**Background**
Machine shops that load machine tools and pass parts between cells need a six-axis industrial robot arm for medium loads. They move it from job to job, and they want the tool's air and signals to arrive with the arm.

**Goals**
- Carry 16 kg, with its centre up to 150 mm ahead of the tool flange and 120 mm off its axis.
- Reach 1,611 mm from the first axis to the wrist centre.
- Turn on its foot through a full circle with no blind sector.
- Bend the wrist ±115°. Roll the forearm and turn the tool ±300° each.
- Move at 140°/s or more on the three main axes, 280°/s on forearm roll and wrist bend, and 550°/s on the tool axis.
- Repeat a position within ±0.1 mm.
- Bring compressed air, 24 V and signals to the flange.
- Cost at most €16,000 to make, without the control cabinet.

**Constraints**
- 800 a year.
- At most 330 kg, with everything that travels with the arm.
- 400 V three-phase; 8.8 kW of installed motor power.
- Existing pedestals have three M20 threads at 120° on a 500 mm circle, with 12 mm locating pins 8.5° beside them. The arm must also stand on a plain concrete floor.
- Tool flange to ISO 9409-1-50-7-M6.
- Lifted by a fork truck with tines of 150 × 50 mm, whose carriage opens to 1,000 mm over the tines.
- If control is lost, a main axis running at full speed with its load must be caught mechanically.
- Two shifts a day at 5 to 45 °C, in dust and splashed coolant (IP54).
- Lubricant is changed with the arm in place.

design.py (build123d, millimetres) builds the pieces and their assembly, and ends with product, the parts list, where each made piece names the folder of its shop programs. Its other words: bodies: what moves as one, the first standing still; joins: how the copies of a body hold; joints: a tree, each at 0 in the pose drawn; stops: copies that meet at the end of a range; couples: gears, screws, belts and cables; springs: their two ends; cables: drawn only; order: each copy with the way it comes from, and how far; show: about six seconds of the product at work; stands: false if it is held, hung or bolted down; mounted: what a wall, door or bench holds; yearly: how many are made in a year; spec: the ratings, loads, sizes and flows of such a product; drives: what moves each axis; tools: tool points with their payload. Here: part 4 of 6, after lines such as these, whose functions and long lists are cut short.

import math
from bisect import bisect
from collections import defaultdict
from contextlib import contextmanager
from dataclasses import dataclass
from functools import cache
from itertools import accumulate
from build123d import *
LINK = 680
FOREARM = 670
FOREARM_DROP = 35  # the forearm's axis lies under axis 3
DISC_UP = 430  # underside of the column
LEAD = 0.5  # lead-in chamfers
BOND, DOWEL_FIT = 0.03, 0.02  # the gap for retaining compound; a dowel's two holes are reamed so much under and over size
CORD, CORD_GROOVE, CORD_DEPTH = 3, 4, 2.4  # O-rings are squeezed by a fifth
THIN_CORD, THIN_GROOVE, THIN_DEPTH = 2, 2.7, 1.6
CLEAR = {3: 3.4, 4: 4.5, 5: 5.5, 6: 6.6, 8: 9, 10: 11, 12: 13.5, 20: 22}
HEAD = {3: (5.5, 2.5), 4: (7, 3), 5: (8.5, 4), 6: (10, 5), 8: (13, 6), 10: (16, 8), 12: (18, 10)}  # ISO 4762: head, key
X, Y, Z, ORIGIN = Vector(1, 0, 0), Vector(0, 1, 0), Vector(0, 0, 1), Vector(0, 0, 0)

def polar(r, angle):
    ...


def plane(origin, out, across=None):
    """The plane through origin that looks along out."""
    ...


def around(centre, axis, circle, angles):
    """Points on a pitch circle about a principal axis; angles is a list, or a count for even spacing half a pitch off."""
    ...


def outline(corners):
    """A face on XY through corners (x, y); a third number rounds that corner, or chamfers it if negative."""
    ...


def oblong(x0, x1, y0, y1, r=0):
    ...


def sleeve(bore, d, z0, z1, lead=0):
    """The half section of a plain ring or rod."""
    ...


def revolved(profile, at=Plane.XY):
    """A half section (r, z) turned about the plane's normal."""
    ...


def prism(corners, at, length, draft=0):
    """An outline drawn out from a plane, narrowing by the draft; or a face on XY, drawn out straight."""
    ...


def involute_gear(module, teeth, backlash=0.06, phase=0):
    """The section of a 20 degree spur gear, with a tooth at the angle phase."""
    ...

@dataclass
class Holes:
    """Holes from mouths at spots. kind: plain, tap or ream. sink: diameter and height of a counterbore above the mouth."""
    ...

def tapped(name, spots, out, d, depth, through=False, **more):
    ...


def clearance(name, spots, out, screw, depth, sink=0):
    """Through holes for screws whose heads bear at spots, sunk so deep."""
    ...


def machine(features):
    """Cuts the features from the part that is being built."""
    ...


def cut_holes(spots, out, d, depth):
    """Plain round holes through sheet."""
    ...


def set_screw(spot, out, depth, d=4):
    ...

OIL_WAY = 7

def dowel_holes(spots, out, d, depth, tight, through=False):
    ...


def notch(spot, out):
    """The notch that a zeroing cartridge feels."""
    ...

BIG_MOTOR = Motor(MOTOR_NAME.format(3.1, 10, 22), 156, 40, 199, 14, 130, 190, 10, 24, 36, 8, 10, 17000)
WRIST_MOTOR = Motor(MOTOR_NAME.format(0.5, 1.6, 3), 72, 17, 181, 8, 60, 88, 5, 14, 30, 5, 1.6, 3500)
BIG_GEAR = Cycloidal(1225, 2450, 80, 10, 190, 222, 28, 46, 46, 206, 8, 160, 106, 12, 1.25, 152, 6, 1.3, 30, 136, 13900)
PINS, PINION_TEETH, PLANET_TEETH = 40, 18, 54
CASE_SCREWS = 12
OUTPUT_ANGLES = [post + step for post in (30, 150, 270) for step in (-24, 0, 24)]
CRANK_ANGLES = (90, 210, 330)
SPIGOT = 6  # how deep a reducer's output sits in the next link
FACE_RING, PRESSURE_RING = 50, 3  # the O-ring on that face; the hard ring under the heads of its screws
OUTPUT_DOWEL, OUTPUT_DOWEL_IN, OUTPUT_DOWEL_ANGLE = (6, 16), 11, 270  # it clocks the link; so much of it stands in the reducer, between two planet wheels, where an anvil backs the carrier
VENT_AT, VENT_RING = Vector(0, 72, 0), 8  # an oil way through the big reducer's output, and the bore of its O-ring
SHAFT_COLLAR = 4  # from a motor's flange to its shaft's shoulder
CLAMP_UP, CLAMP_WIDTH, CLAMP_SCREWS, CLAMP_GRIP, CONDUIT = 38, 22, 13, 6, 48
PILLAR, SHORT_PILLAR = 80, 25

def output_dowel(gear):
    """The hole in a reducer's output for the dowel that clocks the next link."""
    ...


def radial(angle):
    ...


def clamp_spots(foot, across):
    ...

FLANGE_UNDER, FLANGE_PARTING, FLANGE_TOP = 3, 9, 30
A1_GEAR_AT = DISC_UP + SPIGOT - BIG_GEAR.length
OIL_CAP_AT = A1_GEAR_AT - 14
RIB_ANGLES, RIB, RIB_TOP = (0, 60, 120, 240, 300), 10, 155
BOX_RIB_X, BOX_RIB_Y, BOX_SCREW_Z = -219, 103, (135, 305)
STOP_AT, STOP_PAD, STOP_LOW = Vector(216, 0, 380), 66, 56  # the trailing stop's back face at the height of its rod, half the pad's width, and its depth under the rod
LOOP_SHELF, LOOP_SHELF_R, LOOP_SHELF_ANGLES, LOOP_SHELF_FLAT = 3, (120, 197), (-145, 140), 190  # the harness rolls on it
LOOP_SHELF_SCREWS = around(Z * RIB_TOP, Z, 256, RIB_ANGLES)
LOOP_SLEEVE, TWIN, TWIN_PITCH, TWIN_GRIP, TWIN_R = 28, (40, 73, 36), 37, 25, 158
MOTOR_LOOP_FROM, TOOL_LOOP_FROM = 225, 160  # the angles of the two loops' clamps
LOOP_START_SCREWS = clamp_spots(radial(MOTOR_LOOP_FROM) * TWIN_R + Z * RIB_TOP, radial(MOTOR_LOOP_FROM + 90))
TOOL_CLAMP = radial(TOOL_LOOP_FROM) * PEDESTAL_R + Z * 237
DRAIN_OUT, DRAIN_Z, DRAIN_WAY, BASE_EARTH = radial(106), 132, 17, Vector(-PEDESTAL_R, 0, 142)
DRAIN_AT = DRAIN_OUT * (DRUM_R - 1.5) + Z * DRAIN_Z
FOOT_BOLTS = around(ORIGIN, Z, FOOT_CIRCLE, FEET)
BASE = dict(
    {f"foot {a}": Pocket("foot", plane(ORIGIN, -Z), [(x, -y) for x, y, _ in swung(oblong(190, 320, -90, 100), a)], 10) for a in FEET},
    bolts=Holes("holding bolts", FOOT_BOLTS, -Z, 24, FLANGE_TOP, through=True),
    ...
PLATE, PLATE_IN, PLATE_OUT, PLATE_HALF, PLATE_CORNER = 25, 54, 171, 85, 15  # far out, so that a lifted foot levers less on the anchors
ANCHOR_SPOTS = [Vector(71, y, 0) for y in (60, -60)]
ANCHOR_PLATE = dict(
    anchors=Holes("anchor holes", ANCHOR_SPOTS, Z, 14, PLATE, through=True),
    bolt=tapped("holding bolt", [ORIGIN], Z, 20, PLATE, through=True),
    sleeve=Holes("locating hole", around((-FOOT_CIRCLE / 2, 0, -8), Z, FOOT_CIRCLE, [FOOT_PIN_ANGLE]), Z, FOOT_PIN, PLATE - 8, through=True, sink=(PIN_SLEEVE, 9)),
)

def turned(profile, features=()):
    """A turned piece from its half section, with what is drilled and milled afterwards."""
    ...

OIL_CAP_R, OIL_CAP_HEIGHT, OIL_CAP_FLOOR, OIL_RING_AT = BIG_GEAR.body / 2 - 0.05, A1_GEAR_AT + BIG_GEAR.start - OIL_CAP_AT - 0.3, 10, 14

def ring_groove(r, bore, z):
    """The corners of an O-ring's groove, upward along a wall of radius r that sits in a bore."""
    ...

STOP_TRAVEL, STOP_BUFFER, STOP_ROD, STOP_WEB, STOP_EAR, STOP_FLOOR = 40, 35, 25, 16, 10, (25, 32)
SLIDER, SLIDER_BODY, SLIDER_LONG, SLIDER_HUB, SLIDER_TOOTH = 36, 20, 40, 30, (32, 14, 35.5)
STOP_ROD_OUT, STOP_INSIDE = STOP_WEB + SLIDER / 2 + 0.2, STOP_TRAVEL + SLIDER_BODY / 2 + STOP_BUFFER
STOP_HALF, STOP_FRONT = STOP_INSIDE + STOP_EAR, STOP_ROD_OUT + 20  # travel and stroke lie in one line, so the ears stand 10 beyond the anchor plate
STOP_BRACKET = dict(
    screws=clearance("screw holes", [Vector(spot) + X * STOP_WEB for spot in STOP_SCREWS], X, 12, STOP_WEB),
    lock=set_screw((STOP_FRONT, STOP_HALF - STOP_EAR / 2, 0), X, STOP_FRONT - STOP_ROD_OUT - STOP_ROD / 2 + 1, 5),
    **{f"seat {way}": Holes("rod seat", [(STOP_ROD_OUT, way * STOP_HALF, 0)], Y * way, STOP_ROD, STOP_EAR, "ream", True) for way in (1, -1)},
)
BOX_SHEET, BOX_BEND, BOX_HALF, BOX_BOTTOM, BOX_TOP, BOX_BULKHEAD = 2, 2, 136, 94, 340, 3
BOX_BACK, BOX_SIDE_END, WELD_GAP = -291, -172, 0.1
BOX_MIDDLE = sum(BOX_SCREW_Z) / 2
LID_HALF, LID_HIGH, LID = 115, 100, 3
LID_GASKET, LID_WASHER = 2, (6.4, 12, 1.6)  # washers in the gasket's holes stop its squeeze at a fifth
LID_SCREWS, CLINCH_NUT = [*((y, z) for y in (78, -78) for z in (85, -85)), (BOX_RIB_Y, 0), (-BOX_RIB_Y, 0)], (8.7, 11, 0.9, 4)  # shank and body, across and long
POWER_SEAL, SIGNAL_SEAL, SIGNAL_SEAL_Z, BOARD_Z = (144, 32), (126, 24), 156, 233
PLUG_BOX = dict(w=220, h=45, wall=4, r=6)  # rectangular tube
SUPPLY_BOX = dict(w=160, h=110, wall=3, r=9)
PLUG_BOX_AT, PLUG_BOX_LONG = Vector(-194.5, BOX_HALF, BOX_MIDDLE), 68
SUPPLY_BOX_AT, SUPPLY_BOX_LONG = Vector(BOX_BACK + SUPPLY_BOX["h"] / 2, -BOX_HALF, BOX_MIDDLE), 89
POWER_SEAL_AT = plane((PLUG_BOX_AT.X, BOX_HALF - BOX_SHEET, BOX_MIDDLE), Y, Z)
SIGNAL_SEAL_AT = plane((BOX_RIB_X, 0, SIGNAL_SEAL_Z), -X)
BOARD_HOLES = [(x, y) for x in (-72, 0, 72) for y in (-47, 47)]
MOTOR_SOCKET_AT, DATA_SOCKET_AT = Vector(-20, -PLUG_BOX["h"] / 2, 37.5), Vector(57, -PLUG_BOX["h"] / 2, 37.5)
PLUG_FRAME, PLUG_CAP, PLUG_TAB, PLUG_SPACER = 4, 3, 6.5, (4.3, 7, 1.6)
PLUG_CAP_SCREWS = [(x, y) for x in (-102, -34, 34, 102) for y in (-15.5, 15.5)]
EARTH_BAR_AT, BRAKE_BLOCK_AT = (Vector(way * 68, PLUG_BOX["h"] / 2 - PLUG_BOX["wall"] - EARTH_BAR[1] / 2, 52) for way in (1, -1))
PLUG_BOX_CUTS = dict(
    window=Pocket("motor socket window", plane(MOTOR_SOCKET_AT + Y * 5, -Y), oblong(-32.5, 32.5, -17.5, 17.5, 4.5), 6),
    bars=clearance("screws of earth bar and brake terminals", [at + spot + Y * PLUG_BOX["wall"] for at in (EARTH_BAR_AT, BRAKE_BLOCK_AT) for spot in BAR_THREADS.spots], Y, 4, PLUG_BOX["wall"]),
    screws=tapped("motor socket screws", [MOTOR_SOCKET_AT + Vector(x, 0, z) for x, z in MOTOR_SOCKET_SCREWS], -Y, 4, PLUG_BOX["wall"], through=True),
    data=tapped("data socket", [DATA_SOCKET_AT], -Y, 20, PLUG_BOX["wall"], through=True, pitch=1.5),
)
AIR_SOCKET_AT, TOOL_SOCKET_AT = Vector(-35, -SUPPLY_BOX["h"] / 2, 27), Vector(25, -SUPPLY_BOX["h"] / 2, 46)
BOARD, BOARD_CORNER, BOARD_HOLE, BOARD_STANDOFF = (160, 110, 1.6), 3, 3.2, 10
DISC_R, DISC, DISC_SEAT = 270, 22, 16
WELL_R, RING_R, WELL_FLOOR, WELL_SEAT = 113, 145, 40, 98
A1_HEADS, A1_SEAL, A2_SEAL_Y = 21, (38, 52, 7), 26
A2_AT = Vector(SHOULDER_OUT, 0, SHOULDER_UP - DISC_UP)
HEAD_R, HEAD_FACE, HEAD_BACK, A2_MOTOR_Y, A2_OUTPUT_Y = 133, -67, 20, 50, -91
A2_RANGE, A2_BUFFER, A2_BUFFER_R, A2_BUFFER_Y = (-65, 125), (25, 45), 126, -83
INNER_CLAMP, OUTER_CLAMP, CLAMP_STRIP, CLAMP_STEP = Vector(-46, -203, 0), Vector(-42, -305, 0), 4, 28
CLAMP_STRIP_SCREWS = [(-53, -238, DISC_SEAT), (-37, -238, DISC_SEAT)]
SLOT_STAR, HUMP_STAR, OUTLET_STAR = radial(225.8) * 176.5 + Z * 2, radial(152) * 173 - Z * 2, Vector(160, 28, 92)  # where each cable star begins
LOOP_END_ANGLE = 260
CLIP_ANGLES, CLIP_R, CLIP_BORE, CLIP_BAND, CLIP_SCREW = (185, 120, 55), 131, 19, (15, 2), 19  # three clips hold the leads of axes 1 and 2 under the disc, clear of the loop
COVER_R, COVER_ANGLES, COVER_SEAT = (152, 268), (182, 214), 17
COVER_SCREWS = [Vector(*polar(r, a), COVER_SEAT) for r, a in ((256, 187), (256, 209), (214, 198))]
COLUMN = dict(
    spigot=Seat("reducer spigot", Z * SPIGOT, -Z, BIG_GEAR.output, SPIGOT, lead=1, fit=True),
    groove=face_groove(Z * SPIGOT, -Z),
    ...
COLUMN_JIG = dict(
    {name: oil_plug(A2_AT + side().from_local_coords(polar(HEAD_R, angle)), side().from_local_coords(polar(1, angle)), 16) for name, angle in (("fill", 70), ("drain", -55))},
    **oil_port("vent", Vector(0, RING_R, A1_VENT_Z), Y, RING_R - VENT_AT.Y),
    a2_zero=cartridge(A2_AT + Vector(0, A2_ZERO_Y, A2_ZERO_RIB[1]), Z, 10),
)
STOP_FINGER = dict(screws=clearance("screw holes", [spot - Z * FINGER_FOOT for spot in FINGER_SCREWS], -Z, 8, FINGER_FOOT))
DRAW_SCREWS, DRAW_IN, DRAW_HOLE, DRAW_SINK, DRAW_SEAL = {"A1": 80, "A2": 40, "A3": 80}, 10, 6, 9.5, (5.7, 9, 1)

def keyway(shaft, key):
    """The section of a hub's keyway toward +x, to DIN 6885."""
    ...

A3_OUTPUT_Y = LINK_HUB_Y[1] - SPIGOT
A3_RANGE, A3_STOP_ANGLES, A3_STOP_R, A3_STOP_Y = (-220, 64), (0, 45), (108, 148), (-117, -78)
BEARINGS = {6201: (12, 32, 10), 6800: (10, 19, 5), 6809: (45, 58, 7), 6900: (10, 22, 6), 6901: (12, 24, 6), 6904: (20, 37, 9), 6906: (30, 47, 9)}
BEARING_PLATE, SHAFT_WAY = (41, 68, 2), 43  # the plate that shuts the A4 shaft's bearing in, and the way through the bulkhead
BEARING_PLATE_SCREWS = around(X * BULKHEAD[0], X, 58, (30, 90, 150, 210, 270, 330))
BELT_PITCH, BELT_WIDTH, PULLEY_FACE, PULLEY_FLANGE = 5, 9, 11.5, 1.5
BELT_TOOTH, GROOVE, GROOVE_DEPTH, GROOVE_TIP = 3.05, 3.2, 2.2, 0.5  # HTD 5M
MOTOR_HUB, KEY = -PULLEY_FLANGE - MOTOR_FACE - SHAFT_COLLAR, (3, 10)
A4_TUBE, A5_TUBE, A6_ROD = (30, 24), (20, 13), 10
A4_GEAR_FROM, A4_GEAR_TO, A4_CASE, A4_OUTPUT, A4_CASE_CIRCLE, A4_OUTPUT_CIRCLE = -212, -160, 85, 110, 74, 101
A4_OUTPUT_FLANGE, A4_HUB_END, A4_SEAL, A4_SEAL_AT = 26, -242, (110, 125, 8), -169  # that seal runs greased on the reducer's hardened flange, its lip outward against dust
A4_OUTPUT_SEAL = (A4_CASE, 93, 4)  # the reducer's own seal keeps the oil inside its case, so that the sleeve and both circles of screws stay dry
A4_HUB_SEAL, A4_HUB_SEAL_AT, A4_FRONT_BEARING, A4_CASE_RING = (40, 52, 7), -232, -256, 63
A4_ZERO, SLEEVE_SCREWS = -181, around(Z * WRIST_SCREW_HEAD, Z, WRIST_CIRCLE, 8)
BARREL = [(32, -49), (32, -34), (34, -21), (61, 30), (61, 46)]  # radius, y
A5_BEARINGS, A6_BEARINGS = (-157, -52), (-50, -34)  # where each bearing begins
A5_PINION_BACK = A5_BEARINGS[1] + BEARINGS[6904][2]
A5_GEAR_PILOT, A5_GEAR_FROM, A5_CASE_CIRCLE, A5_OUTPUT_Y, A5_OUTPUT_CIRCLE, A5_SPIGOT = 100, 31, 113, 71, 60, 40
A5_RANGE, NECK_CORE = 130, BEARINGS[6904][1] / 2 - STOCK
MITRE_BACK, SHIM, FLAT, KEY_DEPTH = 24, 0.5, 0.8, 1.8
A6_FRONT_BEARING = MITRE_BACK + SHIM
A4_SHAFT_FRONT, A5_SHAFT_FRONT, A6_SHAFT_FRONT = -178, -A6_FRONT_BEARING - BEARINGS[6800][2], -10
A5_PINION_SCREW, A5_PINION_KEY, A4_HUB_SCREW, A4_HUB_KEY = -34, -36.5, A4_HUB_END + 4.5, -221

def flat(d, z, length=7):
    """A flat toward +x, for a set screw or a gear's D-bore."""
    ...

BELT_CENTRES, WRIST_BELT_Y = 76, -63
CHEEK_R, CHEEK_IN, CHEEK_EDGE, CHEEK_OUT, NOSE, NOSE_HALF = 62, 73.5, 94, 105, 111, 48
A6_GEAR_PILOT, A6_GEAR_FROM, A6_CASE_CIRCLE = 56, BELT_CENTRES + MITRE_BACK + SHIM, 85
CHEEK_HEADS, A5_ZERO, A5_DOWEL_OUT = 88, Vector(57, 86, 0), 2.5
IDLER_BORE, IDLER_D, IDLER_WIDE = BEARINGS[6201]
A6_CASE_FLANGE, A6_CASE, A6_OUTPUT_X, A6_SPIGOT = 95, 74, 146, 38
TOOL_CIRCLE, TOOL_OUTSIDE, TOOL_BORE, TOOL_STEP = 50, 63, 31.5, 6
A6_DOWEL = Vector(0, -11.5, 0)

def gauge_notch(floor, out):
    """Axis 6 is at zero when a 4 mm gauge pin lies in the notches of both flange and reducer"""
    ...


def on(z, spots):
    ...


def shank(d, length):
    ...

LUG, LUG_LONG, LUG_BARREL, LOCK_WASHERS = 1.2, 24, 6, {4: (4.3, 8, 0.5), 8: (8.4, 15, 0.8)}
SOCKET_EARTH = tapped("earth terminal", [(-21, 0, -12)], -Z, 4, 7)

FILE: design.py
def make_tool_socket():
    """A square housing with its cap, and the lever that latches it."""
    askew = Plane.XY.rotated((0, 0, 25))
    lever = [(12, 13), (25, 13), (25, 7, 1), (28, 7, 1), (28, 30, 2), (24, 32), (24, 38, 3), (8, 38, 3), (8, 29), (22, 29), (25, 26), (25, 19), (12, 19)]
    with BuildPart() as socket:
        add(turned([*shank(20, 9), (14, 0), (14, 2), (0, 2)]))
        add(prism(oblong(-14.5, 14.5, -14.5, 14.5, 4), askew.offset(2), 21))
        add(prism(oblong(-15, 15, -15, 15, 4), askew.offset(23), 4, 15))
        add(prism(lever, Plane.YZ.offset(-7), 14))
    return socket.part


# ---------------------------------------------------------------- motors: the shaft along +z from the flange's face, the sockets toward +y
POWER_PLUG, RESOLVER_PLUG, SOCKET_OUT, PLUG_LONG = 23, 17, 14, 38


def motor_zones(motor):
    """Where the stator, the brake and the resolver begin, and the radius of the case's room."""
    return -0.6 * motor.length, -0.78 * motor.length, 7 - motor.length, round(0.46 * motor.side)


def motor_sockets(motor):
    return [(Vector(0, motor.side / 2, back - motor.length), d) for back, d in ((52, POWER_PLUG), (20, RESOLVER_PLUG))]


def make_motor_case(motor):
    half, (stator, _, resolver, r) = motor.side / 2, motor_zones(motor)
    with BuildPart() as case:
        add(prism(oblong(-half, half, -half, half), Plane.XY, -motor.flange))
        add(prism(oblong(-half, half, -half, half, -motor.corner), Plane.XY, -motor.length))
        add(revolved(sleeve(0, motor.pilot - 0.02, 0, 3, 0.3)))
        add([revolved(sleeve(0, d, 0, SOCKET_OUT), plane(spot, Y)) for spot, d in motor_sockets(motor)])
        bearing = motor.shaft / 2 + 3.03
        add(revolved([(0, 3), (bearing, 3), (bearing, -motor.flange), (r, -motor.flange), (r, stator - 3), (bearing, stator - 3), (bearing, stator - 11), (r, stator - 11), (r, resolver), (0, resolver)]), mode=Mode.SUBTRACT)
        cut_holes(around(ORIGIN, Z, motor.circle, 4), Z, CLEAR[motor.screw], motor.flange)
    return case.part


def make_stator(motor):
    stator, _, _, r = motor_zones(motor)
    front = -motor.flange - 3
    with BuildPart() as part:
        add(turned([(0.62 * r, stator), (r - 3, stator, 3), (r - 3, stator + 12), (r, stator + 12), (r, front - 12), (r - 3, front - 12), (r - 3, front, 3), (0.62 * r, front)]))
        with BuildSketch(Plane.XY.offset(stator)):
            with PolarLocations(0.62 * r, 12):
                Rectangle(0.4 * r, 2)
        extrude(amount=front - stator, mode=Mode.SUBTRACT)
    return part.part


def make_rotor(motor):
    stator, _, resolver, r = motor_zones(motor)
    shaft, journal, magnets, front, end = motor.shaft / 2, motor.shaft / 2 + 3, 0.62 * r - 1, -motor.flange - 15, motor.shaft_length
    with BuildPart() as rotor:
        add(turned([(0, resolver + 2), (journal, resolver + 2), (journal, stator - 2.9), (journal + 2, stator - 2.9), (journal + 2, stator + 12), (magnets, stator + 12),
                    (magnets, front), (journal + 2, front), (journal + 2, -motor.flange - 0.1), (journal, -motor.flange - 0.1), (journal, SHAFT_COLLAR),
                    (shaft, SHAFT_COLLAR), (shaft, end, -LEAD), (0, end)], [tapped("centre hole", [Z * end], Z, 5, 12)]))
        add(prism(oblong(-motor.key / 2 + 0.01, motor.key / 2 - 0.01, SHAFT_COLLAR + 2, end - 2, motor.key / 2 - 0.01), Plane.YZ.offset(shaft - 2), 2 + 0.38 * motor.key))
    return rotor.part


def make_brake(motor):
    stator, brake, _, r = motor_zones(motor)
    bore = motor.shaft / 2 + 4
    return turned([(bore, brake), (r, brake), (r, stator - 18), (r - 4, stator - 18), (r - 4, stator - 12), (bore, stator - 12)])


def make_resolver(motor):
    _, _, resolver, _ = motor_zones(motor)
    return turned(sleeve(motor.shaft + 7, 52.4, resolver, resolver + 18, 1))


def make_motor_plug(d):
    """An angled plug that screws onto a socket along z; its lead leaves toward +x."""
    with BuildPart() as plug:
        add(turned([(d / 2, 2), (d / 2 + 2, 2, -0.5), (d / 2 + 2, SOCKET_OUT + 2), (d / 2, SOCKET_OUT + 2), (d / 2, PLUG_LONG, 4), (0, PLUG_LONG), (0, SOCKET_OUT), (d / 2, SOCKET_OUT)]))
        add(revolved([(0, 0), (7, 0), (7, 22), (5.5, 28), (0, 28)], plane(Z * (PLUG_LONG - 11), X)))
    return plug.part


# ---------------------------------------------------------------- cycloidal reducers
def gear_zones(gear):
    """Where the carrier begins, and where the room of the two discs begins and ends."""
    return gear.start + 2, 0.3 * gear.length, 0.7 * gear.length


def crank_spots(gear, turn=0):
    return around(ORIGIN, Z, gear.module * (PINION_TEETH + PLANET_TEETH), [angle + turn for angle in CRANK_ANGLES])


def make_gear_case(gear):
    _, low, high = gear_zones(gear)
    body, flange, end, seat, ring = gear.body / 2 - 0.01, gear.flange / 2, gear.length - SPIGOT - 1, gear.output / 2 + 7, gear.pin_circle / 2
    nose = [(flange, gear.rim_to), (body, gear.rim_to), (body, end, -LEAD)] if gear.rim_to < end else [(flange, end, -LEAD)]
    with BuildPart() as case:
        add(turned([(seat, gear.start), (body, gear.start, -1), *ring_groove(body, gear.body, gear.ring_at), (body, gear.flange_from), (flange, gear.flange_from), *nose, (gear.output / 2 + 0.1, end), (gear.output / 2 + 0.1, end - 2),
                    (seat, end - 2), (seat, high), (ring + 0.3, high), (ring + 0.3, high - 0.5), (ring, high - 0.5), (ring, low + 0.5), (ring + 0.3, low + 0.5), (ring + 0.3, low), (seat, low)]))
        with BuildSketch(Plane.XY.offset(low + 1)):
            with PolarLocations(ring, PINS):
                Circle(gear.pin / 2)
        extrude(amount=high - low - 2)
        sink = (HEAD[gear.case_screw][0] + 0.6, gear.rim_to - gear.flange_to) if gear.rim_to > gear.flange_to else ()
        machine([Holes("screw holes", around(Z * gear.flange_to, Z, gear.case_circle, CASE_SCREWS), Z, CLEAR[gear.case_screw], gear.flange_to - gear.flange_from, through=True, sink=sink)])
    return case.part


def make_main_bearing(gear):
    r, width = gear.output / 2, 0.13 * gear.length
    return turned([(r + 0.03, 0), (r + 2.5, 0), (r + 3.5, 1.2), (r + 4.5, 0), (r + 7, 0), (r + 7, width), (r + 4.5, width), (r + 3.5, width - 1.2), (r + 2.5, width), (r + 0.03, width)])


def carrier_threads(gear):
    return tapped("output screws", around(Z * gear.length, Z, gear.output_circle, OUTPUT_ANGLES), Z, gear.output_screw, 0.3 * gear.length - 2, through=True)


def make_gear_carrier(gear):
    carrier, low, high = gear_zones(gear)
    bore, r = gear.module * (PINION_TEETH / 2 + 1) + 1, gear.output / 2 - 0.01
    with BuildPart() as part:
        add(turned(sleeve(2 * bore, 2 * r, carrier, low)))
        add(turned([(bore, high), (r, high), (r, gear.length, -LEAD), (22, gear.length), (22, gear.length - 14), (bore, gear.length - 14)]))
        add([Solid.make_cylinder(gear.crank / 2 - gear.throw - 0.5, high - low, plane(spot + Z * low, Z)) for spot in crank_spots(gear, 60)])
        cut_holes(crank_spots(gear), -Z, gear.crank - 6 + 0.06, gear.length - 3)
        machine([carrier_threads(gear), output_dowel(gear)])
        if gear is BIG_GEAR:
            cut_holes([VENT_AT + Z * gear.length], Z, OIL_WAY, gear.length - high)
    return part.part


def disc_zones(gear):
    _, low, high = gear_zones(gear)
    return (low + 1, (low + high) / 2 + 0.25), (high - low) / 2 - 1.25


def make_crank(gear):
    """A planet wheel on a shaft with two eccentrics."""
    starts, width = disc_zones(gear)
    with BuildPart() as crank:
        extrude(involute_gear(gear.module, PLANET_TEETH), gear.start - 1, Z)
        add(revolved(sleeve(0, gear.crank - 6, 1, gear.length - 4)))
        add([Solid.make_cylinder(gear.crank / 2, width, plane((way * gear.throw, 0, z), Z)) for way, z in zip((1, -1), starts)])
    return crank.part


def make_cycloid_disc(gear):
    r, e, roller = gear.pin_circle / 2, gear.throw, gear.pin / 2 + 0.08
    points = []
    for k in range(12 * (PINS - 1)):
        t = k * 360 / (12 * (PINS - 1))
        centre = Vector(*polar(r, t)) - Vector(*polar(e, PINS * t))
        points.append(centre - (Vector(*polar(r, t)) - Vector(*polar(e * PINS, PINS * t))).normalized() * roller)
    with BuildPart() as disc:
        with BuildSketch():
            add(Face(Wire([Edge.make_spline(points, periodic=True)])))
            Circle(gear.module * (PINION_TEETH / 2 + 1) + e + 1, mode=Mode.SUBTRACT)
            with Locations(crank_spots(gear) + crank_spots(gear, 60)):
                Circle(gear.crank / 2 + 0.03, mode=Mode.SUBTRACT)
        extrude(amount=disc_zones(gear)[1])
    return disc.part


# ---------------------------------------------------------------- strain wave reducers, each along its own z from the wrist centre
# Those of axes 5 and 6 are sizes 32 and 20 with an input shaft, which runs in a ball bearing on each side of its wave generator
A4_FLANGE_FROM, A5_FLANGE, A5_FLANGE_TO, A5_OUTPUT, A5_CUP, A6_CUP, A6_FLANGE_TO, SUNK = A4_GEAR_TO - A4_OUTPUT_FLANGE, 124, 61, 104, 40.5, 25.5, 123, 4
A5_WHEEL_BACK, A6_INPUT_BACK = 24, BELT_CENTRES + MITRE_BACK
A5_INPUT_BEARINGS, A6_INPUT_BEARINGS, INPUT_BEARING = (A5_WHEEL_BACK + SHIM, 58), (A6_INPUT_BACK + SHIM, 131), 6
A5_WAVE, A6_WAVE, A5_RING_AT, A6_RING_AT = (33, 45), (110, 120), 38, 104
A4_INNER_SEAL, A4_INNER_SEAL_AT = (A5_TUBE[0], A4_TUBE[0], 7), A4_SHAFT_FRONT + 2
A4_CASE_THREADS = tapped("case screws", around(Z * A4_GEAR_FROM, Z, A4_CASE_CIRCLE, 12), -Z, 4, 12)
A4_HUB_THREAD = set_screw((19, 0, A4_HUB_SCREW), X, 5)
A4_DOWEL = dowel_holes(around(Z * A4_GEAR_TO, Z, A4_OUTPUT_CIRCLE, [0]), Z, 4, 6, True)
# The outputs of axes 5 and 6 are backed only by their bearings, so their dowels slide in and are set in retaining compound
A5_DOWEL = Holes("dowels", around(Z * A5_OUTPUT_Y, Z, A5_OUTPUT_CIRCLE, [0]), Z, 4 + BOND, 10 - A5_DOWEL_OUT, "ream")
A6_OUTPUT_DOWEL = Holes("dowels", [A6_DOWEL + Z * (A6_OUTPUT_X + 2)], Z, 4 + BOND, 6.5, "ream")
A5_OUTPUT_THREADS = tapped("output screws", around(Z * A5_OUTPUT_Y, Z, A5_OUTPUT_CIRCLE, 8), Z, 6, 9.5, through=True)
A6_OUTPUT_THREADS = tapped("output screws", around(Z * A6_OUTPUT_X, Z, TOOL_CIRCLE, 8), Z, 4, 10.5, through=True)


def make_a4_circular_spline():
    return turned([(31, A4_GEAR_FROM), (A4_CASE / 2 - 0.01, A4_GEAR_FROM, -LEAD), (A4_CASE / 2 - 0.01, A4_GEAR_TO - 8), (33, A4_GEAR_TO - 8), (33, A4_GEAR_FROM + 16), (31, A4_GEAR_FROM + 16)], [A4_CASE_THREADS])


def cup_wall(r, z0, z1):
    """The inside of a flexspline's cup, with the lips that keep its wave generator between z0 and z1."""
    return [(r, z1 + 1), (r - 2, z1 + 1), (r - 2, z1 + 0.1), (r, z1 + 0.1), (r, z0 - 0.1), (r - 2, z0 - 0.1), (r - 2, z0 - 1)]


def make_a4_flexspline():
    r, floor, spigot, bore = A4_CASE / 2 + 0.03, A4_GEAR_TO - 7.8, BEARINGS[6904][1] / 2 - 0.02, A4_TUBE[0] / 2 + 0.6
    holes = clearance("output screws", around(Z * A4_FLANGE_FROM, Z, A4_OUTPUT_CIRCLE, 12), -Z, 4, A4_OUTPUT_FLANGE)
    seat, deep = A4_OUTPUT_SEAL[1] / 2, A4_FLANGE_FROM + A4_OUTPUT_SEAL[2]
    recess = [(r, deep), (seat, deep), (seat, A4_FLANGE_FROM)]
    return turned([*recess, (A4_OUTPUT / 2, A4_FLANGE_FROM, -LEAD), (A4_OUTPUT / 2, A4_GEAR_TO), (spigot, A4_GEAR_TO), (spigot, A5_BEARINGS[0], -0.3), (bore, A5_BEARINGS[0]), (bore, floor),
                   (29.5, floor), *cup_wall(29.5, A4_GEAR_FROM + 2, A4_GEAR_FROM + 14), (30.9, A4_GEAR_FROM + 1), (30.9, floor), (r, floor)], [holes, A4_DOWEL, notch((0, A4_OUTPUT / 2, A4_ZERO), Y)])

def make_a4_wave_generator():
    """Its hub is ground for the gear housing's seal; its bore holds a second seal, which runs on the A5 tube."""
    z, bore, track, seat = A4_GEAR_FROM, A4_TUBE[0] / 2, A4_HUB_SEAL[0] / 2, A4_INNER_SEAL_AT
    with BuildPart() as part:
        add(turned([(bore, A4_HUB_END, -0.3), (19, A4_HUB_END, -LEAD), (19, A4_HUB_SEAL_AT - 2), (track, A4_HUB_SEAL_AT), (track, z + 2), (29.45, z + 2), (29.45, z + 14), (19, z + 14),
                    (19, seat + A4_INNER_SEAL[2]), (bore, seat + A4_INNER_SEAL[2], -0.3), (bore, seat), (bore - 2.5, seat), (bore - 2.5, seat - 1.5), (bore, seat - 1.5)], [A4_HUB_THREAD]))
        add(prism(keyway(A4_TUBE[0], KEY[0]), Plane(Z * A4_HUB_END, -X, Z), A4_HUB_KEY + KEY[1] / 2 + 1 - A4_HUB_END), mode=Mode.SUBTRACT)
    return part.part


def input_seat(bearing, z):
    """The corners of the seat for an input bearing at z, from its far side."""
    r = BEARINGS[bearing][1] / 2
    return [(r - 1.5, z + INPUT_BEARING + 0.5), (r - 1.5, z + INPUT_BEARING), (r, z + INPUT_BEARING), (r, z)]


def make_a5_circular_spline():
    face, pilot, cover = BARREL[-1][1], A5_GEAR_PILOT / 2 - 0.01, A5_INPUT_BEARINGS[0]
    holes = clearance("case screws", around(Z * (A5_FLANGE_TO - SUNK), Z, A5_CASE_CIRCLE, 12), Z, 4, A5_FLANGE_TO - SUNK - face, sink=SUNK)
    return turned([(16, cover), (16, A5_GEAR_FROM - 3), (44, A5_GEAR_FROM - 3), (44, A5_GEAR_FROM), (pilot, A5_GEAR_FROM, -LEAD), *ring_groove(pilot, A5_GEAR_PILOT, A5_RING_AT), (pilot, face), (A5_FLANGE / 2, face),
                   (A5_FLANGE / 2, A5_FLANGE_TO, -LEAD), (48, A5_FLANGE_TO), (48, 48), (A5_CUP, 48), (A5_CUP, A5_GEAR_FROM), *input_seat(6901, cover)], [holes, notch((-A5_ZERO.X, 0, A5_FLANGE_TO), Z)])


def make_a5_flexspline():
    r, floor = A5_OUTPUT / 2, A5_INPUT_BEARINGS[1]
    return turned([*cup_wall(A5_CUP - 1.5, *A5_WAVE), (A5_CUP - 0.1, A5_WAVE[0] - 1), (A5_CUP - 0.1, 48.2), (47.97, 48.2), (47.97, A5_FLANGE_TO + 0.2), (r, A5_FLANGE_TO + 0.2), (r, A5_OUTPUT_Y - 2),
                   (r - 0.5, A5_OUTPUT_Y - 1.7), (r, A5_OUTPUT_Y - 1.4), (r, A5_OUTPUT_Y), (A5_SPIGOT / 2 - 0.01, A5_OUTPUT_Y), (A5_SPIGOT / 2 - 0.01, A5_OUTPUT_Y + 2.5, -LEAD), (0, A5_OUTPUT_Y + 2.5),
                   (0, floor + INPUT_BEARING + 0.5), *input_seat(6901, floor), (A5_CUP - 1.5, floor)], [A5_OUTPUT_THREADS, A5_DOWEL])


def wave_generator(d, tip, bearings, r, cam):
    """A wave generator between the journals of its two bearings, with a flatted stub for a bevel gear."""
    near, far, shoulder = bearings[0] + INPUT_BEARING, bearings[1], d / 2 + 1.5
    return turned([(0, tip), (d / 2, tip, -LEAD), (d / 2, near), (shoulder, near), (shoulder, cam[0]), (r, cam[0]), (r, cam[1]), (shoulder, cam[1]), (shoulder, far), (d / 2, far),
                   (d / 2, far + INPUT_BEARING), (0, far + INPUT_BEARING)], [flat(d, tip, 2 * (bearings[0] - SHIM - tip))])


def make_a5_wave_generator():
    return wave_generator(12, 15, A5_INPUT_BEARINGS, A5_CUP - 1.55, A5_WAVE)


def make_a6_circular_spline():
    pilot, end, cover = A6_GEAR_PILOT / 2 - 0.01, A6_OUTPUT_X - 0.5, A6_WAVE[0] - 2
    holes = clearance("case screws", around(Z * (A6_FLANGE_TO - SUNK), Z, A6_CASE_CIRCLE, 8), Z, 4, A6_FLANGE_TO - SUNK - NOSE, sink=SUNK)
    seat = input_seat(6900, A6_GEAR_FROM)
    return turned([(pilot, A6_GEAR_FROM, -LEAD), *ring_groove(pilot, A6_GEAR_PILOT, A6_RING_AT), (pilot, NOSE), (A6_CASE_FLANGE / 2, NOSE), (A6_CASE_FLANGE / 2, A6_FLANGE_TO, -LEAD), (A6_CASE / 2, A6_FLANGE_TO),
                   (A6_CASE / 2, end), (30, end), (30, 136), (33, 136), (33, 128), (A6_CUP, 128), (A6_CUP, cover), (seat[0][0], cover), *seat[1:]], [holes, gauge_notch(end - 4, Z)])


def make_a6_flexspline():
    spigot, floor = A6_SPIGOT / 2 - 0.01, A6_INPUT_BEARINGS[1]
    return turned([*cup_wall(A6_CUP - 1.3, *A6_WAVE), (A6_CUP - 0.1, A6_WAVE[0] - 1), (A6_CUP - 0.1, 128.1), (32.97, 128.1), (32.97, 135.9), (29.9, 135.9), (29.9, A6_OUTPUT_X), (spigot, A6_OUTPUT_X),
                   (spigot, A6_OUTPUT_X + 2, -LEAD), (0, A6_OUTPUT_X + 2), (0, floor + INPUT_BEARING + 0.5), *input_seat(6900, floor), (A6_CUP - 1.3, floor)], [A6_OUTPUT_THREADS, A6_OUTPUT_DOWEL])


def make_a6_wave_generator():
    return wave_generator(A6_ROD, BELT_CENTRES + 10, A6_INPUT_BEARINGS, A6_CUP - 1.35, A6_WAVE)


# ---------------------------------------------------------------- bevel gears, belts and coupling
A5_BEVEL_MODULE, A5_BEVEL_TEETH, MITRE_MODULE, MITRE_TEETH = 1.5, (22, 33), 1.25, 20
A5_PINION_THREAD = set_screw((14, 0, -A5_PINION_SCREW), X, 5)


def bevel_gear(module, teeth, mate, width, hub):
    """A straight bevel gear along z from the apex; hub continues its half section from the heel round to the toe."""
    cone, length, pitch = math.atan2(teeth, mate), module * math.hypot(teeth, mate) / 2, module * teeth / 2
    virtual = pitch / math.cos(cone)
    unwound = lambda r: math.tan(a := math.acos(min(virtual * math.cos(math.radians(20)) / r, 1))) - a
    half = lambda h: (virtual + h) * ((math.pi * module / 2 - 0.14) / 2 / virtual + unwound(virtual) - unwound(virtual + h))
    at = lambda h, share=1: (share * (pitch + h * math.cos(cone)), share * (length * math.cos(cone) - h * math.sin(cone)))
    heights, toe, root = [module * h for h in (-1.5, -0.6, 0, 0.5, 0.95)], 1 - width / length, -1.25 * module
    flanks = [Vector(at(h)[0], way * half(h), at(h)[1]) for way in (-1, 1) for h in heights[::-way]]
    tooth = Solid.make_loft([Wire.make_polygon([point * share for point in flanks]) for share in (toe + 0.01, 0.99)], ruled=True)
    with BuildPart() as gear:
        add(revolved([at(root, toe), at(root), *hub]))
        add([tooth.rotate(Axis.Z, (k + 0.25) * 360 / teeth) for k in range(teeth)])
    return gear.part


def d_bored(gear, bore):
    with BuildPart() as part:
        add(gear)
        with BuildSketch():
            Circle(bore / 2)
            add(outline(oblong(bore / 2 - FLAT + 0.01, bore, -bore, bore)), mode=Mode.SUBTRACT)
        extrude(amount=50, mode=Mode.SUBTRACT)
    return part.part


def make_mitre_gear():
    return d_bored(bevel_gear(MITRE_MODULE, MITRE_TEETH, MITRE_TEETH, 4.5, [(10.2, 14.8), (8, 14.8), (8, MITRE_BACK), (0, MITRE_BACK), (0, 10.3)]), A6_ROD + BOND)


def make_a5_bevel_wheel():
    return d_bored(bevel_gear(A5_BEVEL_MODULE, *A5_BEVEL_TEETH[::-1], 8, [(22, 20.5), (13, 20.5), (13, A5_WHEEL_BACK), (0, A5_WHEEL_BACK), (0, 15), (15.5, 15)]), 12 + BOND)


def make_a5_bevel_pinion():
    """Ahead of the tube, its bore holds the front bearing of the A6 rod."""
    r, seat, back, tube = A5_TUBE[0] / 2, BEARINGS[6800][1] / 2, -A5_PINION_BACK, -A5_SHAFT_FRONT
    hub = [(14, 27), (14, back - 1.5), (12.5, back - 1.5), (12.5, back), (r, back), (r, tube), (seat, tube), (seat, A6_FRONT_BEARING), (seat - 1, A6_FRONT_BEARING), (seat - 1, 19)]
    with BuildPart() as part:
        add(bevel_gear(A5_BEVEL_MODULE, *A5_BEVEL_TEETH, 8, hub))
        add(prism(keyway(A5_TUBE[0], KEY[0]), Plane(Z * tube, -X, Z), back - tube), mode=Mode.SUBTRACT)
        machine([A5_PINION_THREAD])
    return part.part


BELT_BACK = 1.7


def belt_face(wheels):
    """What a band encloses that runs anticlockwise round wheels (centre, radius), and clockwise round one of negative radius."""
    normals = [X.get_signed_angle(b - a, Z) - math.degrees(math.acos((ra - rb) / (b - a).length)) for (a, ra), (b, rb) in zip(wheels, [*wheels[1:], wheels[0]])]
    edges = []
    for (centre, r), (following, far), before, after in zip(wheels, [*wheels[1:], wheels[0]], [normals[-1], *normals], normals):
        wrap = (after - before) % 360 - 360 * (r < 0)
        edges += [Edge.make_three_point_arc(*(centre + radial(before + wrap * share) * r for share in (0, 0.5, 1))), Edge.make_line(centre + radial(after) * r, following + radial(after) * far)]
    return Face(Wire(edges))


def make_belt(first, second, centres, idler=None):
    """An HTD 5M belt round a pulley at the origin and one along x, and under an idler; its teeth are drawn on the free runs."""
    wheels = [(ORIGIN, first.r + 0.02), (X * centres, second.r + 0.02), *([(idler, -IDLER_D / 2 - BELT_BACK - 0.02)] if idler else [])]
    inside = belt_face(wheels)
    teeth = [run.position_at(s / run.length) + Z.cross(run.tangent_at()) * 0.2 for run in inside.edges().filter_by(GeomType.LINE) for s in range(17, int(run.length) - 16, BELT_PITCH)]
    with BuildPart() as belt:
        with BuildSketch():
            add(belt_face([(centre, r + BELT_BACK) for centre, r in wheels]))
            add(inside, mode=Mode.SUBTRACT)
            with Locations(teeth):
                Circle(BELT_TOOTH / 2)
        extrude(amount=BELT_WIDTH)
    return belt.part


def make_coupling():
    a, b = WRIST_MOTOR.shaft / 2, A6_ROD / 2
    with BuildPart() as coupling:
        add(turned([(a, 0, -0.3), (16, 0, -LEAD), (16, 13), (14, 13), (14, 19), (16, 19), (16, 32, -LEAD), (b, 32, -0.3), (b, 17), (a, 17)]))
        add([prism(oblong(0, 17, -0.75, 0.75), Plane.XY.offset(z), 12) for z in (0, 20)], mode=Mode.SUBTRACT)
        add(prism(oblong(0, WRIST_MOTOR.shaft / 2 + 2.2, -2.5, 2.5), Plane.XY, 17), mode=Mode.SUBTRACT)
    return coupling.part


# ================================================================ how the robot goes together
# Screws in the moving links have a thread-locking patch; set screws, oil plugs and the screws in shaft ends are set in liquid thread lock.
PLACES, BODIES = defaultdict(list), defaultdict(list)
JOINTS, JOINS, COUPLES, DRIVES, ORDER = [], [], [], [], [[]]


def listed(vector):
    return [round(v, 4) + 0.0 for v in vector]


@dataclass(frozen=True)
class Body:
    """What moves as one, with a frame to place its pieces in."""
    name: str
    frame: Location

    def at(self, place):
        return Body(self.name, self.frame * Location(place))

    def point(self, point):
        return listed((self.frame * Pos(Vector(point))).position)

    def way(self, way):
        return listed(Vector(self.point(way)) - Vector(self.point(ORIGIN)))

    def hinged(self, name, at, axis, **more):
        """A further body, in the same frame."""
        JOINTS.append({"name": name, "type": "hinge", "on": self.name, "moves": name, "at": self.point(at), "axis": self.way(axis), **more})
        return Body(name, self.frame)

    def fit(self, piece, place=Plane.XY):
        PLACES[piece].append(self.at(place).frame)
        BODIES[self.name].append(f"{piece}-{len(PLACES[piece])}")
        return BODIES[self.name][-1]

    def put(self, copies, *moves, **more):
        """A step of the order; moves lead from the place outward."""
        step = {"put": [copies] if isinstance(copies, str) else list(copies), **more}
        if len(moves) == 1:
            step.update({"from": self.way(moves[0].normalized()), "travel": round(moves[0].length, 1)})
        elif moves:
            step["path"] = [self.way(move) for move in moves]
        ORDER[-1].append(step)
        return copies

    def mount(self, piece, place=Plane.XY, *moves, **more):
        return self.put(self.fit(piece, place), *moves, **more)

    def screws(self, piece, spots, out, travel=None):
        length = int(piece.split("x")[-1]) if travel is None else travel
        return self.put([self.fit(piece, plane(spot, out)) for spot in spots], out * (length + 5))

    def via(self, point, way):
        return [self.name, self.point(point), self.way(Vector(way).normalized())]


@contextmanager
def aside(name):
    """What is put within is built aside, and goes in as "@name"."""
    ORDER.append([])
    yield
    steps = ORDER.pop()
    ORDER[-1].append({"group": name, "steps": steps})


def join(kind, first, *others):
    JOINS.extend([other, first, kind] for other in others)


def couple(follower, driver, between, **how):
    COUPLES.append({"follows": follower.name, "drive": driver.name, "between": between, **how})


def fit_clamp(body, foot, up, along, screw, *moves, piece="Conduit clamp"):
    clamp = body.at(plane(foot, up, along))
    copy = clamp.mount(piece, Plane.XY, *(moves or [Z * 40]))
    clamp.screws(screw, clamp_spots(Z * CLAMP_GRIP, Y), Z, 85)
    return copy


def twin_seat(angle, z, up):
    """Where a twin clamp stands: its conduits run round axis 1, forward on the shelf and backward under the column."""
    return Plane(radial(angle) * TWIN_R + Z * z, up.cross(radial(angle)), up)


def fit_twin_clamp(clamp):
    clamp.mount("Twin clamp", Plane.XY, Z * 40)
    clamp.screws("Screw M6x35", clamp_spots(Z * TWIN_GRIP, X), Z, 50)


def fit_star(body, seat, start, along, across, move):
    join("press", seat, body.mount("Cable star", plane(start, along, across), move))


def fit_lead_clamp(body, foot, up, along, across, *moves):
    """A clamp that holds single leads in a cable star."""
    fit_star(body, fit_clamp(body, foot, up, along, "Screw M6x16", *moves, piece="Conduit guide"), foot + up * CLAMP_UP - along * CLAMP_WIDTH / 2, along, across, along * -30)


def fit_earth(stud, d=8, screw="Earth screw"):
    """The serrated washer lies under the lug and bites into the bare metal."""
    washer = LOCK_WASHERS[d][2]
    stud.mount(f"Lock washer M{d}", Plane.XY, Z * 20)
    stud.mount(f"Cable lug M{d}", Pos(0, 0, washer), Z * 20)
    stud.screws(screw, [Z * (LUG + washer)], Z, 20)


def fit_dowels(body, host, holes, piece="Dowel 4x10", kind="press"):
    """Each goes to the bottom of its hole."""
    join(kind, host, *body.put([body.fit(piece, plane(spot - holes.out * holes.depth, holes.out)) for spot in holes.spots], holes.out * 20))


def fit_thin_ring(body, bore, face, out):
    body.mount(f"O-ring {bore}x{THIN_CORD}", plane(face - out * THIN_DEPTH / 2, out), out * 20)


def fit_key(shaft, d, z, out, *moves):
    shaft.mount("Key", Plane(out * (d / 2 - KEY_DEPTH) + Z * z, Z, out), *(moves or [out * 20]))


def fit_circlip(shaft, d, clip, travel):
    face, way = clip
    shaft.mount(f"Circlip {d}", plane(Z * face, Z * way), Z * travel)


def fit_bearing_plate(body, at, travel):
    plate = body.at(at)
    plate.mount("Bearing plate", Plane.XY, Z * travel)
    plate.screws("Button screw M4x8", [(spot.Y, spot.Z, BEARING_PLATE[2]) for spot in BEARING_PLATE_SCREWS], Z, 40)


def fit_oil_plugs(body, *holes):
    for hole in holes:
        body.screws("Oil plug", [hole.spots[0] - hole.out], hole.out, 15)


def fit_face_ring(body, face, out):
    """Grease keeps it in its groove until the faces meet."""
    body.mount(f"O-ring {FACE_RING}", plane(face - out * CORD_DEPTH / 2, out), out * 20)


def bolt_output(body, size, gear, floor, screw):
    """The screws that hold a link on a reducer's output, over their pressure ring."""
    hub = body.at(floor)
    hub.mount(f"{size} pressure ring", Plane.XY, Z * 60)
    hub.screws(screw, around(Z * PRESSURE_RING, Z, gear.output_circle, OUTPUT_ANGLES), Z, 60)


def fit_gasket(body, name, thickness, washer, gap, spots, move):
    """A gasket that is squeezed to the thickness of the washers in its holes."""
    body.mount(name, Pos(0, 0, (gap - thickness) / 2), move)
    body.put([body.fit(washer, Pos(spot)) for spot in spots], move)


def fit_bearing(kind, outer, inner, place, *moves):
    return outer.put([outer.fit(f"{kind} outer ring", place), inner.fit(f"{kind} inner ring", place)], *moves)


LEADS = {}


def fit_motor(size, body, face, rotor, key):
    """A motor on the plane face, with its key toward key; gives its stator and rotor, and the frame of its shaft."""
    shaft = rotor.at(plane(face.origin, face.z_dir, key))
    parts = [body.fit(f"{size} motor {part}", face) for part in ("case", "stator", "brake", "resolver")] + [shaft.fit(f"{size} motor rotor")]
    body.put(parts)
    return [parts[1], parts[-1]], shaft


def bolt_motor(motor, body, face, screw):
    body.at(face).screws(screw, around(Z * -motor.flange, Z, motor.circle, 4), -Z)


def plug_motor(axis, motor, body, face, leads):
    """Its leads leave toward leads."""
    for (spot, _), kind in zip(motor_sockets(motor), ("Power", "Resolver")):
        plug = body.at(plane(face.from_local_coords(spot), face.y_dir, leads))
        plug.mount(f"{kind} plug", Plane.XY, Z * 20)
        approach = [] if axis in ("A2", "A3") else [plug.via((62, 0, PLUG_LONG + 10), (-1, 0, -0.9))]
        LEADS[axis, kind] = [*approach, plug.via((28, 0, PLUG_LONG - 11), -X)]


def fit_cycloidal(axis, size, gear, case, carrier, turns):
    """A reducer whose two bodies have its frame; its cranks turn so often for one turn of the axis."""
    _, low, high = gear_zones(gear)
    ring, output = case.fit(f"{size} reducer case"), carrier.fit(f"{size} reducer carrier")
    parts = [ring, output] + [case.fit(f"{size} main bearing", Pos(0, 0, z)) for z in (low - 0.13 * gear.length, high)]
    cranks = [carrier.hinged(f"{axis} crank {k + 1}", spot, Z) for k, spot in enumerate(crank_spots(gear))]
    shafts = [crank.fit(f"{size} crankshaft", Pos(spot)) for crank, spot in zip(cranks, crank_spots(gear))]
    for crank, shaft in zip(cranks, shafts):
        COUPLES.append({"follows": crank.name, "drive": axis, "ratio": turns, "between": [shaft, ring if case.name == axis else output], "unit": True})
    for k, (way, z) in enumerate(zip((1, -1), disc_zones(gear)[0])):
        disc = cranks[0].hinged(f"{axis} disc {k + 1}", crank_spots(gear)[0] + Vector(way * gear.throw, 0, z), Z)
        parts.append(disc.fit(f"{size} cycloid disc", Plane((way * gear.throw, 0, z), X * way, Z)))
        couple(disc, cranks[0], [parts[-1], shafts[0]], ratio=-1, unit=True)
    with aside(f"{axis} reducer"):
        case.put(parts + shafts)
        join("press", ring, case.mount(f"O-ring {gear.body - 2 * CORD}", Pos(0, 0, gear.ring_at), -Z * 30))
        fit_dowels(carrier, output, output_dowel(gear), "Dowel {}x{}".format(*OUTPUT_DOWEL))
    case.put(f"@{axis} reducer", Z * 120)
    case.screws(f"Screw M{gear.case_screw}x{35 if gear is BIG_GEAR else 30}", around(Z * gear.flange_to, Z, gear.case_circle, CASE_SCREWS), Z, 60)
    return cranks[0], shafts[0]


def fit_main_drive(axis, size, motor, body, face, rotor, key, planet, screw, leads, travel):
    """The motor of a main axis with its pinion, which meshes with the reducer's planets."""
    with aside(f"{axis} motor"):
        by, shaft = fit_motor(size, body, face, rotor, key)
        pinion_copy = shaft.mount(f"{axis} pinion", Pos(0, 0, SHAFT_COLLAR), Z * 40)
        head = motor.shaft_length + DRAW_SCREWS[axis] - DRAW_IN
        shaft.mount("Bonded seal", Pos(0, 0, head - DRAW_SEAL[2]), Z * 20)
        shaft.screws(f"Screw M5x{DRAW_SCREWS[axis]}", [Z * head], Z)
    body.put(f"@{axis} motor", face.z_dir * -travel)
    bolt_motor(motor, body, face, screw)
    plug_motor(axis, motor, body, face, leads)
    couple(rotor, planet[0], [pinion_copy, planet[1]], ratio=-PLANET_TEETH / PINION_TEETH)
    return by


def drive(axis, by, geared, rated, peak, speed, **more):
    """geared is what the motor gives through the gearing; rated and peak are what the reducer bears."""
    DRIVES.append({"joint": axis, "by": by, "rated": round(min(geared, rated)), "peak": peak, "speed": speed, "brake": True, **more})


def main_drive(axis, by, motor, gear, ratio):
    drive(axis, by, motor.torque * ratio * MAIN_EFFICIENCY, gear.rated, gear.peak, 156)


def wrist_drive(axis, by, ratio, speed, **more):
    drive(axis, by, WRIST_MOTOR.torque * ratio * WRIST_EFFICIENCY, *WAVE_TORQUES[axis], speed, **more)


MAIN_EFFICIENCY, WRIST_EFFICIENCY = 0.85, 0.72
MAIN_RATIO = PINS * PLANET_TEETH // PINION_TEETH  # with the motor on the output, as on axis 1; one more with the motor on the case
A4_RATIO, A5_RATIO, A6_RATIO = 80, 50, 50
WAVE_TORQUES = {"A4": (87, 178), "A5": (76, 178), "A6": (34, 73)}

# Axes 1 to 5 are zeroed at a gauge cartridge over a notch, and axis 6 with a gauge pin; a dowel clocks each link on its reducer
# The robot's x points to -x of the floor
base = Body("base", Pos(0, 0, PLATE) * Rot(0, 0, 180))
column = base.hinged("A1", Z * DISC_UP, Z, range=[-185, 185]).at(Pos(0, 0, DISC_UP))
link = column.hinged("A2", A2_AT + Y * A2_OUTPUT_Y, Y, range=list(A2_RANGE)).at(Pos(A2_AT))
arm = link.hinged("A3", Vector(0, A3_OUTPUT_Y, LINK), Y, range=list(A3_RANGE)).at(Pos(0, 0, LINK - FOREARM_DROP))
wrist = arm.hinged("A4", X * (FOREARM + A4_FLANGE_FROM), X, range=[-350, 350]).at(Pos(FOREARM, 0, 0))
# The dress pack limits axis 5 toward the side that its clamp is on: the hose keeps its least bend up to 65 degrees, and at 105 the clamp would meet the sleeve.
# The controller's limit on that side is 65; it frees the rest of the range once axis 6 has turned the clamp 50 degrees or more aside.
swing = wrist.hinged("A5", ORIGIN, Y, range=[-A5_RANGE, A5_RANGE], after={"A6": 90})
flange = swing.hinged("A6", X * A6_OUTPUT_X, X, range=[-350, 350])


def assemble_base():
    plates = [base.at(Plane(spot, spot.normalized(), Z)) for spot in FOOT_BOLTS]
    anchored = base.put([plate.fit("Anchor plate") for plate in plates])
    for plate in plates:
        anchored += plate.screws("Anchor rod", [spot + Z * (ANCHOR_ROD - PLATE) for spot in ANCHOR_SPOTS], Z, ANCHOR_ROD)
        plate.screws("Washer M12", ANCHOR_SPOTS, Z, 30)
        plate.screws("Nut M12", [spot + Z * 2.5 for spot in ANCHOR_SPOTS], Z, 30)
        plate.screws("Locating sleeve", ANCHOR_PLATE["sleeve"].spots, Z, 20)
    base.mount("Base", Plane.XY, Z * 40)
    base.screws("Washer M20", [spot + Z * (FLANGE_TOP - 2) for spot in FOOT_BOLTS], Z, 20)
    base.screws("Holding bolt", [spot + Z * (FLANGE_TOP + 1) for spot in FOOT_BOLTS], Z, 60)
    with aside("loop shelf"):
        base.mount("Loop shelf", Pos(0, 0, RIB_TOP))
        fit_twin_clamp(base.at(LOOP_START))
        base.screws("Nut M6", LOOP_START_SCREWS, -Z, 10)
    base.put("@loop shelf", Z * 290)
    base.screws("Button screw M5x12", [spot + Z * LOOP_SHELF for spot in LOOP_SHELF_SCREWS], Z, 270)
    with aside("oil cap"):
        join("press", base.mount("Oil cap", Pos(0, 0, OIL_CAP_AT)), base.mount(f"O-ring {BIG_GEAR.body - 2 * CORD}", Pos(0, 0, OIL_CAP_AT + OIL_RING_AT), Z * 20))
        base.screws("Hose nipple", [Z * OIL_CAP_AT], -Z, 15)
    base.put("@oil cap", Z * 150)
    base.screws("Drain coupling", [DRAIN_AT], DRAIN_OUT, 20)
    fit_earth(base.at(BASE_LUG))
    fit_lead_clamp(base, TOOL_CLAMP, radial(TOOL_LOOP_FROM), radial(TOOL_LOOP_FROM - 90), radial(TOOL_LOOP_FROM), Z, Y * -260)
    return anchored


ANCHOR_ROD = 45  # the rods go on 110 deep into the floor, bonded with resin; only what stands above it is drawn
BASE_LUG = plane(BASE_EARTH, -X, Y)
LOOP_START, LOOP_END = twin_seat(MOTOR_LOOP_FROM, RIB_TOP + LOOP_SHELF, Z), twin_seat(LOOP_END_ANGLE, -SHORT_PILLAR, -Z)
STOP_ROD_D = STOP_ROD - 0.04


def assemble_trailing_stop():
    stop = base.at(Pos(STOP_AT))
    JOINTS.append({"name": "trailing stop", "type": "slide", "on": "base", "moves": "trailing stop", "at": stop.point(X * STOP_ROD_OUT), "axis": stop.way(Y), "range": [-STOP_TRAVEL, STOP_TRAVEL]})
    slider = Body("trailing stop", stop.frame).at(Pos(STOP_ROD_OUT, 0, 0))
    with aside("trailing stop"):
        stop.mount("Stop bracket")
        with aside("slider"):
            join("press", slider.mount("Stop slider"), *(slider.mount("Stop buffer", plane(Y * way * SLIDER_BODY / 2, Y * way), Y * way * 20) for way in (1, -1)))
        stop.put("@slider", X * 50)
        stop.mount("Stop rod", plane((STOP_ROD_OUT, -STOP_HALF, 0), Y), Y * (2 * STOP_HALF + 5))
        stop.screws("Set screw M5x6", [(STOP_ROD_OUT + STOP_ROD_D / 2 + 6, STOP_BRACKET["lock"].spots[0].Y, 0)], X)
    stop.put("@trailing stop", X * 80)
    stop.screws("Screw M12x35", STOP_BRACKET["screws"].spots, X)


LID_AT = plane((BOX_BACK - LID_WASHER[2] - LID, 0, BOX_MIDDLE), X)
PLUG_BOX_PLANE, SUPPLY_BOX_PLANE = Plane(PLUG_BOX_AT, Z, Y), Plane(SUPPLY_BOX_AT, -Z, -Y)
SOCKET_LUG = base.at(PLUG_BOX_PLANE).at(plane(MOTOR_SOCKET_AT, -Y)).at(plane(SOCKET_EARTH.spots[0], -Z, X))


BULKHEAD_AT, BOARD_AT = Plane.YZ.offset(BOX_RIB_X - BOX_BULKHEAD), plane((BOX_RIB_X, 0, BOARD_Z), -X, -Y)
PLUG_ROOM = base.at(PLUG_BOX_PLANE)
EARTH_RAIL, BRAKE_RAIL = PLUG_ROOM.at(Pos(EARTH_BAR_AT)), PLUG_ROOM.at(Pos(BRAKE_BLOCK_AT))

def assemble_connection_box():
    plugs, supply, lid, board = (base.at(place) for place in (PLUG_BOX_PLANE, SUPPLY_BOX_PLANE, LID_AT, BOARD_AT))
    with aside("connection box"):
        box = base.mount("Connection box")
        join("press", box, *base.screws("Clinch nut", [(BOX_BACK + BOX_SHEET, y, BOX_MIDDLE + z) for y, z in LID_SCREWS], X, 10))
        with aside("bulkhead"):
            bulkhead = base.mount("Box bulkhead", BULKHEAD_AT)
            join("press", bulkhead, *board.put([board.fit("Standoff", Pos(*spot)) for spot in BOARD_HOLES], -Z * 15))
        base.put("@bulkhead", X * 70)
        join("weld", box, bulkhead)
        for tube, name, end, length in ((plugs, "Plug box", "frame", PLUG_BOX_LONG), (supply, "Supply box", "cap", SUPPLY_BOX_LONG)):
            copy = tube.mount(name, Plane.XY, Z * 30)
            join("weld", copy, box, tube.mount(f"{name} {end}", Pos(0, 0, length), Z * 30))
        for rail, name in ((EARTH_RAIL, "Earth bar"), (BRAKE_RAIL, "Brake terminals")):
            rail.mount(name, Plane.XY, -Y * EARTH_BAR_AT.Y, Z * 40)
        plugs.screws("Lock washer M4", PLUG_BOX_CUTS["bars"].spots, Y, 10)  # they bite through the coat and earth the box; the screws are set in sealant
        plugs.screws("Button screw M4x12", [spot + Y * LOCK_WASHERS[4][2] for spot in PLUG_BOX_CUTS["bars"].spots], Y)
        with aside("motor socket"):
            plugs.mount("Motor socket", plane(MOTOR_SOCKET_AT, -Y))
            fit_earth(SOCKET_LUG, 4, "Screw M4x8")
        plugs.put("@motor socket", -Y * 30)
        plugs.screws("Screw M4x8", [spot - Y * 4 for spot in PLUG_BOX_CUTS["screws"].spots], -Y, 30)
        plugs.screws("Data socket", [DATA_SOCKET_AT], -Y, 20)
        plugs.mount("Lock nut", plane(DATA_SOCKET_AT + Y * PLUG_BOX["wall"], Y, Z), Y * 16, -Z * 70)
        for socket, spot in (("Air coupling", AIR_SOCKET_AT), ("Tool socket", TOOL_SOCKET_AT)):
            supply.screws(socket, [spot], -Y, 20)
            supply.mount("Lock nut", plane(spot + Y * SUPPLY_BOX["wall"], Y, Z), Y * 25, -Z * (spot.Z + 100), -Y * 60)
        join("press", box, base.mount("Power lead seal", POWER_SEAL_AT, -Y * 30))
        join("press", bulkhead, base.mount("Signal lead seal", SIGNAL_SEAL_AT, X * 50))
    base.put("@connection box", -X * 150)
    base.screws("Screw M6x16", [spot - X * BOX_BULKHEAD for spot in BASE["box"].spots], -X, 90)
    board.mount("Resolver board", Pos(0, 0, BOARD_STANDOFF), Z * 80)
    board.screws("Screw M3x6", on(BOARD_STANDOFF + BOARD[2], BOARD_HOLES), Z, 70)
    with aside("lid"):
        lid.mount("Box lid")
        fit_gasket(lid.at(Pos(0, 0, LID)), "Lid gasket", LID_GASKET, "Washer M6", LID_WASHER[2], on(0, LID_SCREWS), Z * 40)
    lid.put("@lid", -Z * 50)
    lid.screws("Button screw M6x12", on(0, LID_SCREWS), -Z)
    cap = plugs.at(plane(Z * (PLUG_BOX_LONG + PLUG_FRAME + PLUG_SPACER[2] + PLUG_CAP), -Z))
    with aside("plug box cap"):
        cap.mount("Plug box cap")
        fit_gasket(cap.at(Pos(0, 0, PLUG_CAP)), "Plug box gasket", LID_GASKET, "Gasket spacer", PLUG_SPACER[2], on(0, PLUG_CAP_SCREWS), Z * 40)
    cap.put("@plug box cap", -Z * 40)
    cap.screws("Button screw M4x12", on(0, PLUG_CAP_SCREWS), -Z)


def assemble_column():
    gear = Plane.XY.offset(A1_GEAR_AT)
    planet = fit_cycloidal("A1", "Big", BIG_GEAR, base.at(gear), Body("A1", base.frame).at(gear), -PINS)
    with aside("column"):
        casting = column.mount("Column")
        join("press", casting, column.mount("Shaft seal 38x52", plane(Z * A1_HEADS, -Z), Z * 50), column.mount("Shaft seal 38x52", plane(A2_AT + Y * (A2_SEAL_Y + A1_SEAL[2]), -Y), Y * 40))
        fit_face_ring(column, Z * SPIGOT, -Z)
        fit_thin_ring(column, VENT_RING, VENT_AT + Z * SPIGOT, -Z)
        column.mount("Stop finger", Plane.XY, -Z * 40)
        column.screws("Screw M8x25", STOP_FINGER["screws"].spots, -Z)
        fit_oil_plugs(column, COLUMN_JIG["fill"], COLUMN_JIG["drain"], COLUMN_JIG["vent"])
        column.screws("Short pillar", COLUMN["loop_clamp"].spots, -Z, 20)
        fit_twin_clamp(column.at(LOOP_END))
        column.put([column.fit("Lead clip", Plane(radial(angle) * CLIP_R, radial(angle + 90), -Z)) for angle in CLIP_ANGLES], -Z * 30)
        column.screws("Button screw M6x12", on(-CLIP_BAND[1], COLUMN["clips"].spots), -Z, 30)
        fit_star(column, casting, SLOT_STAR, Z, SLOT_STAR, Z * 40)
        fit_star(column, casting, HUMP_STAR, Z, HUMP_STAR, -Z * 40)
        fit_star(column, casting, OUTLET_STAR, Y, X, Y * 50)
    column.put("@column", Z * 160)
    bolt_output(column, "Big", BIG_GEAR, Plane.XY.offset(A1_HEADS), "Screw M12x35")
    column.screws("Zeroing cartridge", COLUMN["a1_zero"].spots, Z, 30)
    column.screws("Earth screw", COLUMN["earth"].spots, Z, 20)
    for lug in COLUMN_LUGS:
        fit_earth(lug)
    rotor = column.hinged("A1 rotor", Z * WELL_FLOOR, Z)  # the reducer is filled through its drain coupling, until oil shows at the vent plug
    by = fit_main_drive("A1", "Big", BIG_MOTOR, column, Plane(Z * WELL_FLOOR, -X, -Z), rotor, Y, planet, "Screw M10x30", X + Z * 0.3, 330)
    main_drive("A1", by, BIG_MOTOR, BIG_GEAR, MAIN_RATIO)
    column.mount("Slot cover", Pos(0, 0, COVER_SEAT), Z * 20)
    column.screws("Button screw M5x12", [spot + Z * 2 for spot in COVER_SCREWS], Z)
    column.mount("Clamp strip", Pos(0, 0, DISC_SEAT), Z * 30)
    column.screws("Button screw M6x16", on(DISC_SEAT + CLAMP_STRIP, CLAMP_STRIP_SCREWS), Z)
    fit_clamp(column, COLUMN_CLAMPS[0], Z, X, "Screw M6x20")
    fit_clamp(column, COLUMN_CLAMPS[1], Z, X, "Screw M6x16")
    column.screws("Nut M6", clamp_spots(COLUMN_CLAMPS[1] - Z * CLAMP_STRIP, Y), -Z, 10)
